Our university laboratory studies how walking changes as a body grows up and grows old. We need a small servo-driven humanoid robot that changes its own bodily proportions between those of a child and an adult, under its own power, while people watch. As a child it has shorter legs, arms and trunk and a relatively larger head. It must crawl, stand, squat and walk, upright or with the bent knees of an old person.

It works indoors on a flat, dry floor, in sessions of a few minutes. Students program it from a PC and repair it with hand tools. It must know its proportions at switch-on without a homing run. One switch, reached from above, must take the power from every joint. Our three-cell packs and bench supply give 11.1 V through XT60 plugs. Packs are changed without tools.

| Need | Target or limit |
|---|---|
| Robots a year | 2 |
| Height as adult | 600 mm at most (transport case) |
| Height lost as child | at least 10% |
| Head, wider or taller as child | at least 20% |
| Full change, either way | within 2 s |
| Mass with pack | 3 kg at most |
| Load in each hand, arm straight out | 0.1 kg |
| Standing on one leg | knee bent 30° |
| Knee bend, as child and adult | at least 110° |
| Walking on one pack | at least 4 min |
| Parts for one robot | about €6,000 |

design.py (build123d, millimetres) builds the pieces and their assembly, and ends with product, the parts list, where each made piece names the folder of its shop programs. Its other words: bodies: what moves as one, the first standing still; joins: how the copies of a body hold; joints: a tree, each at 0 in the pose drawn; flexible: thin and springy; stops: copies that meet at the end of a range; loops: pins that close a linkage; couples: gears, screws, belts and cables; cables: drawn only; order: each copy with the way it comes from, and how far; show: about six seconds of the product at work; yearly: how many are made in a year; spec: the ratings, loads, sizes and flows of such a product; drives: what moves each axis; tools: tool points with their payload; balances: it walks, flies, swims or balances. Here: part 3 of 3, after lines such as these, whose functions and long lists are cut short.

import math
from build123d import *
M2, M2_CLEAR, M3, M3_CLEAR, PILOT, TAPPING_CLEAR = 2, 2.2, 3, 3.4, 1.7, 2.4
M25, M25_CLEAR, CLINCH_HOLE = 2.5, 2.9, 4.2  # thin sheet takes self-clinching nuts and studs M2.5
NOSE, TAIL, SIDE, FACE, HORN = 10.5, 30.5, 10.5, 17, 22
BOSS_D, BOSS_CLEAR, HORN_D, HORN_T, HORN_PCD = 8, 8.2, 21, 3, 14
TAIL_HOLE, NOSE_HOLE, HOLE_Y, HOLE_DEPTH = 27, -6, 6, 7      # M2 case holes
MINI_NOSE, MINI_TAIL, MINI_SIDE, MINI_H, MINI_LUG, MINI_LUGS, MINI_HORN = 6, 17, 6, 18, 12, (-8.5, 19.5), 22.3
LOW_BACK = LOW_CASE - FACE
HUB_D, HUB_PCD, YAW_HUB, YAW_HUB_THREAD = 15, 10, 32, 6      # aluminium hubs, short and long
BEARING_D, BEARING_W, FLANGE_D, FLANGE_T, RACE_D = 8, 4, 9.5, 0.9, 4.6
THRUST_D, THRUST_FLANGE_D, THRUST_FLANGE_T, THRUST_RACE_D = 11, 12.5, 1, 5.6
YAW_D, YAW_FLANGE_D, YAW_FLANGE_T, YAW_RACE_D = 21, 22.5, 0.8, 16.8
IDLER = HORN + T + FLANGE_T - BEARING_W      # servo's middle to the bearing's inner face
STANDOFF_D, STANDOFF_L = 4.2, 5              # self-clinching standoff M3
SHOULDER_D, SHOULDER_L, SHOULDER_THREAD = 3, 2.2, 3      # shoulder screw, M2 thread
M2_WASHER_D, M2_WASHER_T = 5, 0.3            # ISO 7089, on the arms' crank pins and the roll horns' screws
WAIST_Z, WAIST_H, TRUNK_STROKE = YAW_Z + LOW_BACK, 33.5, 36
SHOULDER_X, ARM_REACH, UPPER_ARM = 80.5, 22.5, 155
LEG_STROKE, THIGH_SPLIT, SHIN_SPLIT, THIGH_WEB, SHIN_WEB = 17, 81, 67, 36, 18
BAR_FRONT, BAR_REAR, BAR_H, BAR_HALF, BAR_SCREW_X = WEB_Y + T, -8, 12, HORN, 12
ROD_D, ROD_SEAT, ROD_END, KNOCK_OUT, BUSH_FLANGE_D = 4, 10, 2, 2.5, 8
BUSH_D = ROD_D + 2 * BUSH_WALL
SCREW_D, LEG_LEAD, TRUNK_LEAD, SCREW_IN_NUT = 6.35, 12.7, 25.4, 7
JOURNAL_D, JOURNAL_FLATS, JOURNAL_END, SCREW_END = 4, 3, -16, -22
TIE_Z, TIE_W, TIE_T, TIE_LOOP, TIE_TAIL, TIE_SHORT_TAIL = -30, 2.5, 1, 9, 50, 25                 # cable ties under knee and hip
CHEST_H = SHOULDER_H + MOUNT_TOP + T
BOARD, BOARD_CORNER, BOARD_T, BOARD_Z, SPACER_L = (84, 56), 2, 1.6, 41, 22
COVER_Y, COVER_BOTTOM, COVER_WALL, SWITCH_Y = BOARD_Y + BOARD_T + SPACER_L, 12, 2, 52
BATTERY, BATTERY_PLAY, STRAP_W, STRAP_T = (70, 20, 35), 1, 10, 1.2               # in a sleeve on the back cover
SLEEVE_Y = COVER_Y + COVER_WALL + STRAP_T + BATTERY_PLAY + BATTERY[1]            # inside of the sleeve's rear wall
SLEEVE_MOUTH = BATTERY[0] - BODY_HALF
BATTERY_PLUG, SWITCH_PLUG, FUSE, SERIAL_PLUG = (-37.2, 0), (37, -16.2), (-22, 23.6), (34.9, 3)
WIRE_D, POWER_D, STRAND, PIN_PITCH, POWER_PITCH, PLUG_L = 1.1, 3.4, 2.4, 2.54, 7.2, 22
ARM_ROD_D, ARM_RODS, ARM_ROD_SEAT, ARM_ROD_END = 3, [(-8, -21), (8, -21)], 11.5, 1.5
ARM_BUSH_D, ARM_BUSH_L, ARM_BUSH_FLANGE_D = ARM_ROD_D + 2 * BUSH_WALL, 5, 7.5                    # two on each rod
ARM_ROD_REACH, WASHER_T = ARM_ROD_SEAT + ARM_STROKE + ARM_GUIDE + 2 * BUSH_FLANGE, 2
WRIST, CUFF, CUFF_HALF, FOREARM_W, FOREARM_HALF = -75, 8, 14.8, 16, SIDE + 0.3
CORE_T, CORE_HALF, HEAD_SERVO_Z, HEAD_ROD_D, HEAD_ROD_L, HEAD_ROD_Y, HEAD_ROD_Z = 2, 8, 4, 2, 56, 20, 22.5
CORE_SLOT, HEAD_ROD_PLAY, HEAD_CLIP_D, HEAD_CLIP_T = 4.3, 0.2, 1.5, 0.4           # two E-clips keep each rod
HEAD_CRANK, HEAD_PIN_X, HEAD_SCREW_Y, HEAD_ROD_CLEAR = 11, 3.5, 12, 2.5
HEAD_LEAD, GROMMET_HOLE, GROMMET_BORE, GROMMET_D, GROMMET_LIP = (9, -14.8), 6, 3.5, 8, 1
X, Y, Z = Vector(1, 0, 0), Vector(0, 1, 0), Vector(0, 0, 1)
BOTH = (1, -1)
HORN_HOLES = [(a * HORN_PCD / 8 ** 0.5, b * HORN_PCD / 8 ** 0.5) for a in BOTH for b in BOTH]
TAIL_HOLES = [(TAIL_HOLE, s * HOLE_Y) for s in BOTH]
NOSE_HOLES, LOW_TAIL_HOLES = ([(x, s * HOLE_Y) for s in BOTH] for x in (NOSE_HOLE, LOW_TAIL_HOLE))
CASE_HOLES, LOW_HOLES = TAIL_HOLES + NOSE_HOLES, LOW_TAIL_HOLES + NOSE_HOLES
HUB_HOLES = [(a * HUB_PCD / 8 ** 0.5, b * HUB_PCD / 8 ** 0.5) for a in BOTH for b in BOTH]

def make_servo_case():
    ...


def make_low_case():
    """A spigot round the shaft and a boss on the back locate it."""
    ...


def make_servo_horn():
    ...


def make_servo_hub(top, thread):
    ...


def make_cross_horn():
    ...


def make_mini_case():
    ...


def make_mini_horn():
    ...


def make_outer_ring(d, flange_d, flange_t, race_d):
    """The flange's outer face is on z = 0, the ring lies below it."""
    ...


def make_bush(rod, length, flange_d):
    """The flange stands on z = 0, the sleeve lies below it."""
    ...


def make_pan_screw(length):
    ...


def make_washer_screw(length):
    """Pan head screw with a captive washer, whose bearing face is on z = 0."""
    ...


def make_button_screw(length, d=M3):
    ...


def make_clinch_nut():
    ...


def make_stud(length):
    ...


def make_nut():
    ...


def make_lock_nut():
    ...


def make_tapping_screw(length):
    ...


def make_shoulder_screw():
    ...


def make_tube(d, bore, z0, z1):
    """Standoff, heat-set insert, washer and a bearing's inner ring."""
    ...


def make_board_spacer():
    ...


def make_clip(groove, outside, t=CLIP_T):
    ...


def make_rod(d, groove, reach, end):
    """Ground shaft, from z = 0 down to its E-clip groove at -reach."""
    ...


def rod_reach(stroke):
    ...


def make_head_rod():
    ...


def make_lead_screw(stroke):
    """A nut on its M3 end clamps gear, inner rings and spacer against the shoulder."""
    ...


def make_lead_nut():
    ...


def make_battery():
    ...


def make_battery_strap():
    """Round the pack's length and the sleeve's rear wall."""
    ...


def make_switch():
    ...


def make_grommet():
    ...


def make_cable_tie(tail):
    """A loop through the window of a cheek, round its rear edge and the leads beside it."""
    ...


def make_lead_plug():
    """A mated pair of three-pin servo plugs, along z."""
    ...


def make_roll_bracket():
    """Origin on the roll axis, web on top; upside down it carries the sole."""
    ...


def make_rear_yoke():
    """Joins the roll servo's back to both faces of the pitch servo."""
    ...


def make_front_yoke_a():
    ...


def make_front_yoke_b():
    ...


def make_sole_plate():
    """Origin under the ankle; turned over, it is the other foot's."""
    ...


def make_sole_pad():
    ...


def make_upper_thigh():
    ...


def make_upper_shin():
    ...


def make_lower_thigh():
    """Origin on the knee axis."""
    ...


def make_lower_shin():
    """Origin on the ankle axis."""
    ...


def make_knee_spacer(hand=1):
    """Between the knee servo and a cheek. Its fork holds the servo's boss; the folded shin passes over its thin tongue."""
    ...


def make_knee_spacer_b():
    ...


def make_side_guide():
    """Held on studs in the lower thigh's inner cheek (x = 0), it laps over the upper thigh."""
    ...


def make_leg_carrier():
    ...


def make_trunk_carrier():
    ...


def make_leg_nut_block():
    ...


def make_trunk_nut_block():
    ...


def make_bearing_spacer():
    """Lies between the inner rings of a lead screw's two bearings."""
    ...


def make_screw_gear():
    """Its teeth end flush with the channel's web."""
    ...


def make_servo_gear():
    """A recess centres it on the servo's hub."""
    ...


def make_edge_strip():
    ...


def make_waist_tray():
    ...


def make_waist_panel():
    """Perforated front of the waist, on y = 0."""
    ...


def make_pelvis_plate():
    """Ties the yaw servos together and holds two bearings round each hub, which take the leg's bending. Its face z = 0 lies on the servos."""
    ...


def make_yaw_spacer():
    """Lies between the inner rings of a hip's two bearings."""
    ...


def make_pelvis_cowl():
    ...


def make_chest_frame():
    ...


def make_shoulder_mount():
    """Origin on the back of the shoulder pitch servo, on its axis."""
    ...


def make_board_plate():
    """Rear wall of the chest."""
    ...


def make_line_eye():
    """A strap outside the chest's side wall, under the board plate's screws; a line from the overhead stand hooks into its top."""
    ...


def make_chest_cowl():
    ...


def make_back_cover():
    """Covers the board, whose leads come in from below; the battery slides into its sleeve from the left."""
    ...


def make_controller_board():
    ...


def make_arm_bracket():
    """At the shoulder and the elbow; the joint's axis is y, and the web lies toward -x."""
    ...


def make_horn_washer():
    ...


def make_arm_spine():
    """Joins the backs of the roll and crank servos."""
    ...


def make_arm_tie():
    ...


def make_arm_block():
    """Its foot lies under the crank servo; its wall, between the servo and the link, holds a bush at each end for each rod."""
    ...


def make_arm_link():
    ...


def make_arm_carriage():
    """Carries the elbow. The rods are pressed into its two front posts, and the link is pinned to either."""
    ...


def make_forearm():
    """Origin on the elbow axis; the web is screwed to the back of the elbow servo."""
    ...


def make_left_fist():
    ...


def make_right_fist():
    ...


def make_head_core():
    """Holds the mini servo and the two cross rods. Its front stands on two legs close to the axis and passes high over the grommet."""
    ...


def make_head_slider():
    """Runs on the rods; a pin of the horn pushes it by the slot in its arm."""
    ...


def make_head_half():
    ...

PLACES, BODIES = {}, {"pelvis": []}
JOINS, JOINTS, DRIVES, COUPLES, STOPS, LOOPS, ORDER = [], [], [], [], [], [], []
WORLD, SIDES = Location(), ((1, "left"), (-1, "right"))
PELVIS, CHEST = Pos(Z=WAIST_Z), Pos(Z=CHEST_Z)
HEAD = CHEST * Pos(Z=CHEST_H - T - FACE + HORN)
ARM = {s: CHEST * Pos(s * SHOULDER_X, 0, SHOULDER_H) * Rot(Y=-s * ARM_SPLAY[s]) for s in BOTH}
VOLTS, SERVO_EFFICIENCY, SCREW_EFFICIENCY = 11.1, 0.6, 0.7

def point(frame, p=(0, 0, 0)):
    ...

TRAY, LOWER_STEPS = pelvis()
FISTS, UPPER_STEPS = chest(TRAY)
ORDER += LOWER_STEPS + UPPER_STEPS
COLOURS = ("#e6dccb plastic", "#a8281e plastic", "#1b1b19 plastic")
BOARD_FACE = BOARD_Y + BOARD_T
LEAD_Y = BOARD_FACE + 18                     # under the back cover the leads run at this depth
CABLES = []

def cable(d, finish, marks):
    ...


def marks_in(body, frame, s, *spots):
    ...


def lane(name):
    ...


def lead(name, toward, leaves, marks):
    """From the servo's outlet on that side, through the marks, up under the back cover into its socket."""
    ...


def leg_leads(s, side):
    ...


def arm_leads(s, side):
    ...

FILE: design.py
def power_leads():
    for k, colour in zip(BOTH, COLOURS[1:]):
        x, y, z = -BATTERY_PLUG[0], SLEEVE_Y - BATTERY[1] / 2, BOARD_Z + BATTERY_PLUG[1] + k * POWER_PITCH / 2
        cable(POWER_D, colour, [("chest", point(CHEST, (SLEEVE_MOUTH, y, BOARD_Z + k * (STRAP_W / 2 + 2))), X),
                                *[("chest", point(CHEST, (x, depth, z)), -Y) for depth in (y - x + SLEEVE_MOUTH, BOARD_FACE)]])
        x, z = k * PIN_PITCH / 2 - SWITCH_PLUG[0], BOARD_Z + SWITCH_PLUG[1]
        cable(WIRE_D, COLOURS[2], [("chest", point(CHEST, (3.5 * k, SWITCH_Y, CHEST_H - 17)), -Z),
                                   *marks_in("chest", CHEST, 1, (-12, SWITCH_Y + 2, 49 - k), (-30, SWITCH_Y + 4, 48 - k), (x, SWITCH_Y + 4, z + 7)),
                                   *[("chest", point(CHEST, (x, depth, z)), -Y) for depth in (SWITCH_Y - 3, BOARD_FACE)]])


for s, side in SIDES:
    leg_leads(s, side)
    arm_leads(s, side)
lead("trunk", Y, Y, marks_in("pelvis", PELVIS, 1, (-16, 19, WAIST_H + 9)) + marks_in("chest", CHEST, 1, (lane("trunk"), 42, -8)))
lead("neck", -X, -X, marks_in("chest", CHEST, 1, (-16, 25, 41), (-13, 23, 22), (-6, 33, 7), (lane("neck"), LEAD_Y - 8, 3)))
lead("head crank", -Y, -Y, marks_in("head", HEAD, 1, (0, -11, 7), (-7, -14, 7), (-15, -16.5, 7), (-8, -20.5, 6), (4, -20.5, 6))
     + [("chest", point(CHEST, (*HEAD_LEAD, z)), -Z) for z in (CHEST_H + 2, CHEST_H - 4)]
     + marks_in("chest", CHEST, 1, (13.2, -11, 54), (13.2, 2, 42), (11, 24, 18), (6, 35, 7), (lane("head crank"), LEAD_Y - 8, 3)))
power_leads()


def copies(piece, shape):
    return [place * shape for place in PLACES[piece]]


if __name__ == "__main__":
    servo_case, low_case, servo_horn, servo_hub = make_servo_case(), make_low_case(), make_servo_horn(), make_servo_hub(HORN, HORN_T)
    lead_nut, horn_washer = make_lead_nut(), make_horn_washer()
    assembly = Compound(children=[
        *copies("Roll bracket", make_roll_bracket()),  # Roll bracket
        *copies("Rear yoke", make_rear_yoke()),  # Rear yoke
        *copies("Front yoke A", make_front_yoke_a()),  # Front yoke A
        *copies("Front yoke B", make_front_yoke_b()),  # Front yoke B
        *copies("Sole plate", make_sole_plate()),  # Sole plate
        *copies("Sole pad", make_sole_pad()),  # Sole pad
        *copies("Upper thigh", make_upper_thigh()),  # Upper thigh
        *copies("Lower thigh", make_lower_thigh()),  # Lower thigh
        *copies("Upper shin", make_upper_shin()),  # Upper shin
        *copies("Lower shin", make_lower_shin()),  # Lower shin
        *copies("Knee spacer", make_knee_spacer()),  # Knee spacer
        *copies("Knee spacer B", make_knee_spacer_b()),  # Knee spacer B
        *copies("Side guide", make_side_guide()),  # Side guide
        *copies("Leg carrier", make_leg_carrier()),  # Leg carrier
        *copies("Leg nut block", make_leg_nut_block()),  # Leg nut block
        *copies("Trunk carrier", make_trunk_carrier()),  # Trunk carrier
        *copies("Trunk nut block", make_trunk_nut_block()),  # Trunk nut block
        *copies("Bearing spacer", make_bearing_spacer()),  # Bearing spacer
        *copies("Screw gear", make_screw_gear()),  # Screw gear
        *copies("Servo gear", make_servo_gear()),  # Servo gear
        *copies("Waist tray", make_waist_tray()),  # Waist tray
        *copies("Waist panel", make_waist_panel()),  # Waist panel
        *copies("Pelvis plate", make_pelvis_plate()),  # Pelvis plate
        *copies("Yaw spacer", make_yaw_spacer()),  # Yaw spacer
        *copies("Pelvis cowl", make_pelvis_cowl()),  # Pelvis cowl
        *copies("Chest frame", make_chest_frame()),  # Chest frame
        *copies("Shoulder mount", make_shoulder_mount()),  # Shoulder mount
        *copies("Board plate", make_board_plate()),  # Board plate
        *copies("Line eye", make_line_eye()),  # Line eye
        *copies("Chest cowl", make_chest_cowl()),  # Chest cowl
        *copies("Back cover", make_back_cover()),  # Back cover
        *copies("Controller board", make_controller_board()),  # Controller board
        *copies("Arm bracket", make_arm_bracket()),  # Arm bracket
        *copies("Horn washer", horn_washer),  # Horn washer
        *copies("Elbow washer", horn_washer),  # Elbow washer
        *copies("Arm spine", make_arm_spine()),  # Arm spine
        *copies("Arm tie", make_arm_tie()),  # Arm tie
        *copies("Arm block", make_arm_block()),  # Arm block
        *copies("Arm link", make_arm_link()),  # Arm link
        *copies("Arm carriage", make_arm_carriage()),  # Arm carriage
        *copies("Forearm", make_forearm()),  # Forearm
        *copies("Left fist", make_left_fist()),  # Left fist
        *copies("Right fist", make_right_fist()),  # Right fist
        *copies("Head core", make_head_core()),  # Head core
        *copies("Head slider", make_head_slider()),  # Head slider
        *copies("Head half", make_head_half()),  # Head half
        *copies("Leg servo", servo_case),  # Leg servo
        *copies("Leg servo horn", servo_horn),  # Leg servo horn
        *copies("Arm servo", servo_case),  # Arm servo
        *copies("Arm servo horn", servo_horn),  # Arm servo horn
        *copies("Crank servo", servo_case),  # Crank servo
        *copies("Crank servo horn", make_cross_horn()),  # Crank servo horn
        *copies("Roll servo", low_case),  # Roll servo
        *copies("Roll servo horn", servo_horn),  # Roll servo horn
        *copies("Yaw servo", low_case),  # Yaw servo
        *copies("Yaw servo horn", make_servo_hub(YAW_HUB, YAW_HUB_THREAD)),  # Yaw servo horn
        *copies("Screw servo", low_case),  # Screw servo
        *copies("Screw servo horn", servo_hub),  # Screw servo horn
        *copies("Trunk servo", low_case),  # Trunk servo
        *copies("Trunk servo horn", servo_hub),  # Trunk servo horn
        *copies("Head servo", make_mini_case()),  # Head servo
        *copies("Head servo horn", make_mini_horn()),  # Head servo horn
        *copies("Bearing inner ring", make_tube(RACE_D, M3, -BEARING_W, 0)),  # Bearing inner ring
        *copies("Bearing outer ring", make_outer_ring(BEARING_D, FLANGE_D, FLANGE_T, RACE_D)),  # Bearing outer ring
        *copies("Screw bearing inner ring", make_tube(THRUST_RACE_D, JOURNAL_D, -BEARING_W, 0)),  # Screw bearing inner ring
        *copies("Screw bearing outer ring", make_outer_ring(THRUST_D, THRUST_FLANGE_D, THRUST_FLANGE_T, THRUST_RACE_D)),  # Screw bearing outer ring
        *copies("Yaw bearing inner ring", make_tube(YAW_RACE_D, HUB_D, -BEARING_W, 0)),  # Yaw bearing inner ring
        *copies("Yaw bearing outer ring", make_outer_ring(YAW_D, YAW_FLANGE_D, YAW_FLANGE_T, YAW_RACE_D)),  # Yaw bearing outer ring
        *copies("Guide bush", make_bush(ROD_D, BAR_H, BUSH_FLANGE_D)),  # Guide bush
        *copies("Arm bush", make_bush(ARM_ROD_D, ARM_BUSH_L, ARM_BUSH_FLANGE_D)),  # Arm bush
        *copies("Leg lead screw", make_lead_screw(LEG_STROKE)),  # Leg lead screw
        *copies("Leg lead nut", lead_nut),  # Leg lead nut
        *copies("Trunk lead screw", make_lead_screw(TRUNK_STROKE)),  # Trunk lead screw
        *copies("Trunk lead nut", lead_nut),  # Trunk lead nut
        *copies("Leg guide rod", make_rod(ROD_D, 3.2, rod_reach(LEG_STROKE), ROD_END)),  # Leg guide rod
        *copies("Trunk guide rod", make_rod(ROD_D, 3.2, rod_reach(TRUNK_STROKE), ROD_END)),  # Trunk guide rod
        *copies("Arm guide rod", make_rod(ARM_ROD_D, 2.3, ARM_ROD_REACH, ARM_ROD_END)),  # Arm guide rod
        *copies("Head rod", make_head_rod()),  # Head rod
        *copies("Screw M2x4", make_pan_screw(4)),  # Screw M2x4
        *copies("Screw M2x5", make_pan_screw(5)),  # Screw M2x5
        *copies("Washer screw M2x5", make_washer_screw(5)),  # Washer screw M2x5
        *copies("Screw M2x6", make_pan_screw(6)),  # Screw M2x6
        *copies("Bright screw M2x6", make_pan_screw(6)),  # Bright screw M2x6
        *copies("Screw M2x8", make_pan_screw(8)),  # Screw M2x8
        *copies("Screw M2x12", make_pan_screw(12)),  # Screw M2x12
        *copies("Screw M2.5x4", make_button_screw(4, M25)),  # Screw M2.5x4
        *copies("Screw M2.5x5", make_button_screw(5, M25)),  # Screw M2.5x5
        *copies("Screw M2.5x6", make_button_screw(6, M25)),  # Screw M2.5x6
        *copies("Screw M3x6", make_button_screw(6)),  # Screw M3x6
        *copies("Screw M3x8", make_button_screw(8)),  # Screw M3x8
        *copies("Screw M3x10", make_button_screw(10)),  # Screw M3x10
        *copies("Clinch nut", make_clinch_nut()),  # Clinch nut
        *copies("Stud M2.5x6", make_stud(6)),  # Stud M2.5x6
        *copies("Nut M2.5", make_nut()),  # Nut M2.5
        *copies("Lock nut M3", make_lock_nut()),  # Lock nut M3
        *copies("Tapping screw 2.2x6.5", make_tapping_screw(6.5)),  # Tapping screw 2.2x6.5
        *copies("Tapping screw 2.2x9.5", make_tapping_screw(9.5)),  # Tapping screw 2.2x9.5
        *copies("Shoulder screw", make_shoulder_screw()),  # Shoulder screw
        *copies("Washer M2", make_tube(M2_WASHER_D, M2_CLEAR, 0, M2_WASHER_T)),  # Washer M2
        *copies("Board spacer", make_board_spacer()),  # Board spacer
        *copies("Standoff M3x5", make_tube(STANDOFF_D, M3, 0, STANDOFF_L)),  # Standoff M3x5
        *copies("Insert M2x3", make_tube(3, M2, -3, 0)),  # Insert M2x3
        *copies("E-clip 3.2", make_clip(3.2, 7)),  # E-clip 3.2
        *copies("E-clip 2.3", make_clip(2.3, 6)),  # E-clip 2.3
        *copies("E-clip 1.5", make_clip(HEAD_CLIP_D, 4, HEAD_CLIP_T)),  # E-clip 1.5
        *copies("Extension plug", make_lead_plug()),  # Extension plug
        *copies("Cable tie", make_cable_tie(TIE_TAIL)),  # Cable tie
        *copies("Short cable tie", make_cable_tie(TIE_SHORT_TAIL)),  # Short cable tie
        *copies("Grommet", make_grommet()),  # Grommet
        *copies("Edge strip", make_edge_strip()),  # Edge strip
        *copies("Battery", make_battery()),  # Battery
        *copies("Battery strap", make_battery_strap()),  # Battery strap
        *copies("Power switch", make_switch()),  # Power switch
    ])

OLIVE, COWL, BLACK, WHITE = "#4b4629 anodised aluminium", "#55583f plastic", "#1b1b19 plastic", "#ece8d6 plastic"
SHEET, BAR, NYLON, ACETAL = "aluminium 5052-H32", "aluminium 6061-T6", "PA12", "acetal (POM)"


def made(material, finish, *names):
    return {name: {"folder": name.lower().replace(" ", "_"), "material": material, "finish": finish} for name in names}


def tapped(d, points, z0, z1, male=False):
    return [{"male": male, "d": d, "pitch": {M2: 0.4, M3: 0.5}[d], "from": [x, y, z0], "to": [x, y, z1]} for x, y in points]


def servo_unit(kind, name, grams, case_threads, horn_threads, hub_grams=None):
    horn = {"finish": "aluminium", "material": BAR, "grams": hub_grams} if hub_grams else {"finish": WHITE, "material": "PA6-GF30", "grams": 2}
    return {kind: {"bought": name, "finish": BLACK, "material": "PA6-GF30", "grams": grams - horn["grams"], "threads": case_threads},
            kind + " horn": {"bought": name, **horn, "threads": horn_threads}}


def bearing_unit(kind, name, inner_grams, outer_grams):
    return {f"{kind} {ring} ring": {"bought": "flanged ball bearing " + name, "finish": "steel", "material": "bearing steel 100Cr6", "grams": grams}
            for ring, grams in (("inner", inner_grams), ("outer", outer_grams))}


CASE_THREADS = tapped(M2, TAIL_HOLES, FACE, FACE - HOLE_DEPTH) + tapped(M2, CASE_HOLES, -FACE, HOLE_DEPTH - FACE) + tapped(M3, [(0, 0)], -IDLER, HOLE_DEPTH - IDLER)
LOW_THREADS = tapped(M2, LOW_TAIL_HOLES, FACE, FACE - HOLE_DEPTH) + tapped(M2, LOW_HOLES, -LOW_BACK, HOLE_DEPTH - LOW_BACK)
HORN_THREADS, HUB_THREADS = (tapped(M2, holes, HORN, HORN - HORN_T) for holes in (HORN_HOLES, HUB_HOLES))
GROWING = ("trunk", "head crank", *(f"{side} {part}" for _, side in SIDES for part in ("thigh", "shin", "arm crank")))


def figure(share):
    """From 0, the adult, to 1, the infant."""
    return {j["name"]: round(share * j["range"][1], 2) for j in JOINTS if j["name"] in GROWING}


def stance(left, right):
    """Values for the joints of each side, by the joint's name."""
    return {f"{side} {name.replace('_', ' ')}": v for side, own in (("left", left), ("right", right)) for name, v in own.items()}


STAND = dict.fromkeys(("hip_yaw", "hip_roll", "hip_pitch", "knee", "ankle_pitch", "ankle_roll", "shoulder_pitch", "shoulder_roll", "elbow"), 0)
SWING = dict(STAND, hip_pitch=50, knee=75, ankle_pitch=25, hip_yaw=12, hip_roll=6, ankle_roll=-6, shoulder_pitch=-30, shoulder_roll=10, elbow=20)
PLANT = dict(STAND, shoulder_pitch=45, shoulder_roll=10, elbow=70)
SQUAT = dict(STAND, hip_pitch=45, knee=90, ankle_pitch=45, shoulder_pitch=95, shoulder_roll=15, elbow=25)
SPREAD = dict(STAND, hip_roll=12, ankle_roll=-12, shoulder_roll=85, elbow=40)
SHOW = [(1 / 3, SWING, PLANT, 30), (2 / 3, PLANT, SWING, -30), (1, SWING, PLANT, 30), (2 / 3, SQUAT, SQUAT, 0), (1 / 3, SPREAD, SPREAD, -45), (0, STAND, STAND, 0)]

product = {
    "name": "Growing humanoid robot",
    "yearly": 2,
    "pieces": {
        **made(SHEET, OLIVE, "Roll bracket", "Rear yoke", "Front yoke A", "Front yoke B", "Sole plate", "Upper thigh", "Lower thigh", "Upper shin", "Lower shin",
               "Waist tray", "Waist panel", "Chest frame", "Shoulder mount", "Board plate", "Line eye", "Arm bracket",
               "Arm spine", "Arm tie", "Arm link", "Head half"),
        **made(SHEET, "#a9a98c anodised aluminium", "Forearm"),
        **made(BAR, OLIVE, "Leg carrier", "Leg nut block", "Trunk carrier", "Trunk nut block", "Knee spacer", "Knee spacer B"),
        **made(BAR, "#1b1b19 anodised aluminium", "Arm block", "Pelvis plate"),
        **made(NYLON, COWL, "Chest cowl", "Back cover", "Pelvis cowl"),
        **made(NYLON, "#4b4629 plastic", "Side guide", "Arm carriage"),
        **made(NYLON, "#3a3527 plastic", "Left fist", "Right fist"),
        **made(NYLON, BLACK, "Head core", "Head slider"),
        **made("stainless steel 303", "#e4e2d8 stainless steel", "Screw gear"),
        **made(BAR, "#e9e7dc aluminium", "Servo gear"),
        **made(BAR, "aluminium", "Yaw spacer"),
        **made(ACETAL, WHITE, "Horn washer"),
        "Elbow washer": {"folder": "horn_washer", "material": ACETAL, "finish": "#b08a4e plastic"},
        **made("phosphor bronze", "bronze", "Bearing spacer"),
        **made("rubber NR", "black rubber", "Sole pad"),
        **made("FR4", "green plastic", "Controller board"),
        **servo_unit("Leg servo", "robot servo 41x21x35, 11.1 V, 2 N m, 270 degrees, with disc horn and idler boss", 55, CASE_THREADS, HORN_THREADS),
        **servo_unit("Arm servo", "robot servo 41x21x35, 11.1 V, 1 N m, 270 degrees, with disc horn and idler boss", 47, CASE_THREADS, HORN_THREADS),
        **servo_unit("Crank servo", "robot servo 41x21x35, 11.1 V, 1 N m, 270 degrees, with cross horn", 47, CASE_THREADS, []),
        **servo_unit("Roll servo", "low-profile robot servo 39x21x25, 11.1 V, 2 N m, 270 degrees, with disc horn", 50, LOW_THREADS, HORN_THREADS),
        **servo_unit("Yaw servo", "low-profile robot servo 39x21x25, 11.1 V, 2 N m, 270 degrees, with long aluminium hub", 54, LOW_THREADS,
                     tapped(M2, HUB_HOLES, YAW_HUB, YAW_HUB - YAW_HUB_THREAD), 6),

        **servo_unit("Screw servo", "low-profile servo 39x21x25 with absolute encoder, 11.1 V, 0.7 N m, 300 degrees, with aluminium hub", 40, LOW_THREADS, HUB_THREADS, 2),
        **servo_unit("Trunk servo", "low-profile servo 39x21x25 with absolute encoder, 11.1 V, 1.4 N m, 300 degrees, with aluminium hub", 46, LOW_THREADS, HUB_THREADS, 2),
        **servo_unit("Head servo", "mini servo 23x12x19, 11.1 V, 0.4 N m, with double horn", 14, [], tapped(M2, [(s * HEAD_CRANK, 0) for s in BOTH], MINI_HORN, MINI_HORN - 3)),
        **bearing_unit("Bearing", "F693ZZ 3x8x4", 0.3, 0.6),
        **bearing_unit("Screw bearing", "F694ZZ 4x11x4", 0.5, 1.3),
        **bearing_unit("Yaw bearing", "F6702ZZ 15x21x4", 1.3, 2.2),
        **{f"{size} lead {part}": {"bought": f"high-helix lead screw {SCREW_D}x{lead} with polymer flange nut, machined end, {stroke} mm travel", **own}
           for size, stroke, lead in (("Leg", LEG_STROKE, LEG_LEAD), ("Trunk", TRUNK_STROKE, TRUNK_LEAD))
           for part, own in (("screw", {"finish": "#7a6e3c coated steel", "material": "stainless steel 303", "threads": tapped(M3, [(0, 0)], JOURNAL_END, SCREW_END, True)}),
                             ("nut", {"finish": BLACK, "material": ACETAL}))},
        **{f"{kind} bush": {"bought": f"flanged polymer plain bearing {rod}x{d}x{length}, dry-running", "finish": "#333330 plastic", "material": ACETAL}
           for kind, rod, d, length in (("Guide", ROD_D, BUSH_D, BAR_H), ("Arm", ARM_ROD_D, ARM_BUSH_D, ARM_BUSH_L))},
        **{f"{size} guide rod": {"bought": f"hardened ground shaft {d} g6 x {length} with E-clip groove", "finish": "blackened steel", "material": "hardened shaft steel"}
           for size, d, length in (("Leg", ROD_D, rod_reach(LEG_STROKE) + ROD_END), ("Trunk", ROD_D, rod_reach(TRUNK_STROKE) + ROD_END), ("Arm", ARM_ROD_D, ARM_ROD_REACH + ARM_ROD_END))},
        "Head rod": {"bought": f"hardened ground shaft {HEAD_ROD_D} g6 x {HEAD_ROD_L} with two E-clip grooves", "finish": "steel", "material": "hardened shaft steel"},
        **{f"Screw M2x{n}": {"bought": f"ISO7045 M2x{n}", "finish": "blackened steel"} for n in (4, 5, 6, 8, 12)},
        "Washer screw M2x5": {"bought": "pan head screw M2 x 5 with captive washer 5 x 0.3", "finish": "blackened steel", "material": "cold-heading steel C10C",
                              "threads": tapped(M2, [(0, 0)], 0, M2_WASHER_T - 5, True)},
        "Bright screw M2x6": {"bought": "ISO7045 M2x6", "finish": "#b9a36a plated steel"},
        **{f"Screw M2.5x{n}": {"bought": f"ISO7380 M2.5x{n}", "finish": "blackened steel"} for n in (4, 5, 6)},
        "Screw M3x6": {"bought": "ISO7380 M3x6", "finish": "blackened steel"},
        **{f"Screw M3x{n}": {"bought": f"ISO7380 M3x{n}"} for n in (8, 10)},
        "Clinch nut": {"bought": "CLINCH M2.5"},
        "Stud M2.5x6": {"bought": "STUD M2.5x6"},
        "Nut M2.5": {"bought": "ISO4032 M2.5", "finish": "blackened steel"},
        "Lock nut M3": {"bought": "ISO10511 M3"},
        **{f"Tapping screw 2.2x{n}": {"bought": f"TAPPING 2.2x{n}", "finish": "blackened steel"} for n in (6.5, 9.5)},
        "Shoulder screw": {"bought": "shoulder screw 3 x 2.2, M2 x 3", "finish": "steel", "material": "stainless steel 303", "threads": tapped(M2, [(0, 0)], 0, -SHOULDER_THREAD, True)},
        "Washer M2": {"bought": "ISO7089 M2"},
        "Board spacer": {"bought": "hexagon spacer M3 x 22, male and female", "finish": "aluminium", "material": BAR,
                         "threads": tapped(M3, [(0, 0)], 0, -6, True) + tapped(M3, [(0, 0)], SPACER_L, SPACER_L - 7)},
        "Standoff M3x5": {"bought": "STANDOFF M3x5"},
        "Insert M2x3": {"bought": "INSERT M2x3"},
        "E-clip 3.2": {"bought": "DIN6799 3.2"},
        "E-clip 2.3": {"bought": "DIN6799 2.3"},
        "E-clip 1.5": {"bought": "DIN6799 1.5"},
        "Battery": {"bought": "LiPo battery 3S 11.1 V 1000 mAh 60C, with XT60 and balance lead", "finish": "#20242c plastic", "material": "PVC", "grams": 92},
        "Battery strap": {"bought": "hook-and-loop battery strap 10 x 220", "finish": BLACK, "material": "PA66", "grams": 2, "flexible": True},
        "Extension plug": {"bought": "servo extension plug and socket, 3 pins at 2.54, keyed", "finish": BLACK, "material": "PA6", "grams": 1},
        **{name: {"bought": f"cable tie 2.5 x {n}", "finish": BLACK, "material": "PA66", "flexible": True} for name, n in (("Cable tie", 100), ("Short cable tie", 75))},
        "Grommet": {"bought": "rubber grommet 3.5 for a hole of 6 in 1.2 sheet", "finish": "black rubber", "material": "rubber NR"},
        "Edge strip": {"bought": "rubber edge grommet strip for 1.2 sheet, 170 long", "finish": "black rubber", "material": "rubber NR"},
        "Power switch": {"bought": "SWITCH rocker"},
    },
    "bodies": BODIES,
    "joins": JOINS,
    # Each range is the joint's own; in some poses one leg meets the other, or a folded leg's ankle its hip, and the motion program must avoid these.
    "joints": JOINTS,
    "stops": STOPS,
    "loops": LOOPS,
    "couples": COUPLES,
    "drives": DRIVES,
    "tools": [{"on": FISTS[s], "at": point(ARM[s], (0, 0, WRIST - UPPER_ARM - 30)), "payload_kg": 0.1} for s in BOTH],
    "balances": True,
    # Battery rail: 3S pack, 11.1 V, 60 A at most; red and black lead, 14 AWG, to the XT60 J31, then the 30 A fuse F1. A bench supply's tether takes the same plug.
    # The pack slides out of its sleeve without tools, and is charged off the robot by its balance lead.
    # Servo rail: 11.1 V, 39 A with all 27 servos stalled; from F1 through the transistor Q1. The rocker switch, on two leads to J32, holds Q1 on: it is the stop switch.
    # In series with it, Q2 cuts the rail when the pack stays under 9 V, and lets it start again only above 10.4 V.
    # Each column of four sockets has an 8 A fuse, F2 to F8, and draws 6.7 A at most.
    # Logic rail: 3.3 V, 0.03 A, from U2 behind Q1, for the microcontroller, which watches the pack's voltage, and the motion sensor. Switched off, nothing draws current.
    # Each servo holds its own driver and absolute position sensor, and has one three-wire lead (signal, rail, ground; 3 A) to its socket:
    # J1 to J4 right arm, J5 to J12 right leg, J13 trunk, J14 neck, J15 spare, J16 head crank, J17 to J28 left leg and arm, as in SOCKETS.
    # A leg's stroke is 264 degrees of its servo and the trunk's 280, so every length is known at switch-on; stalled, each pushes with 133 N.
    "cables": CABLES,
    "order": ORDER,
    "show": [{"move": {**figure(share), **stance(left, right), "neck": neck}, "seconds": 1.6} for share, left, right, neck in SHOW],
    "spec": {"grams": 2400, "volts": VOLTS},
}
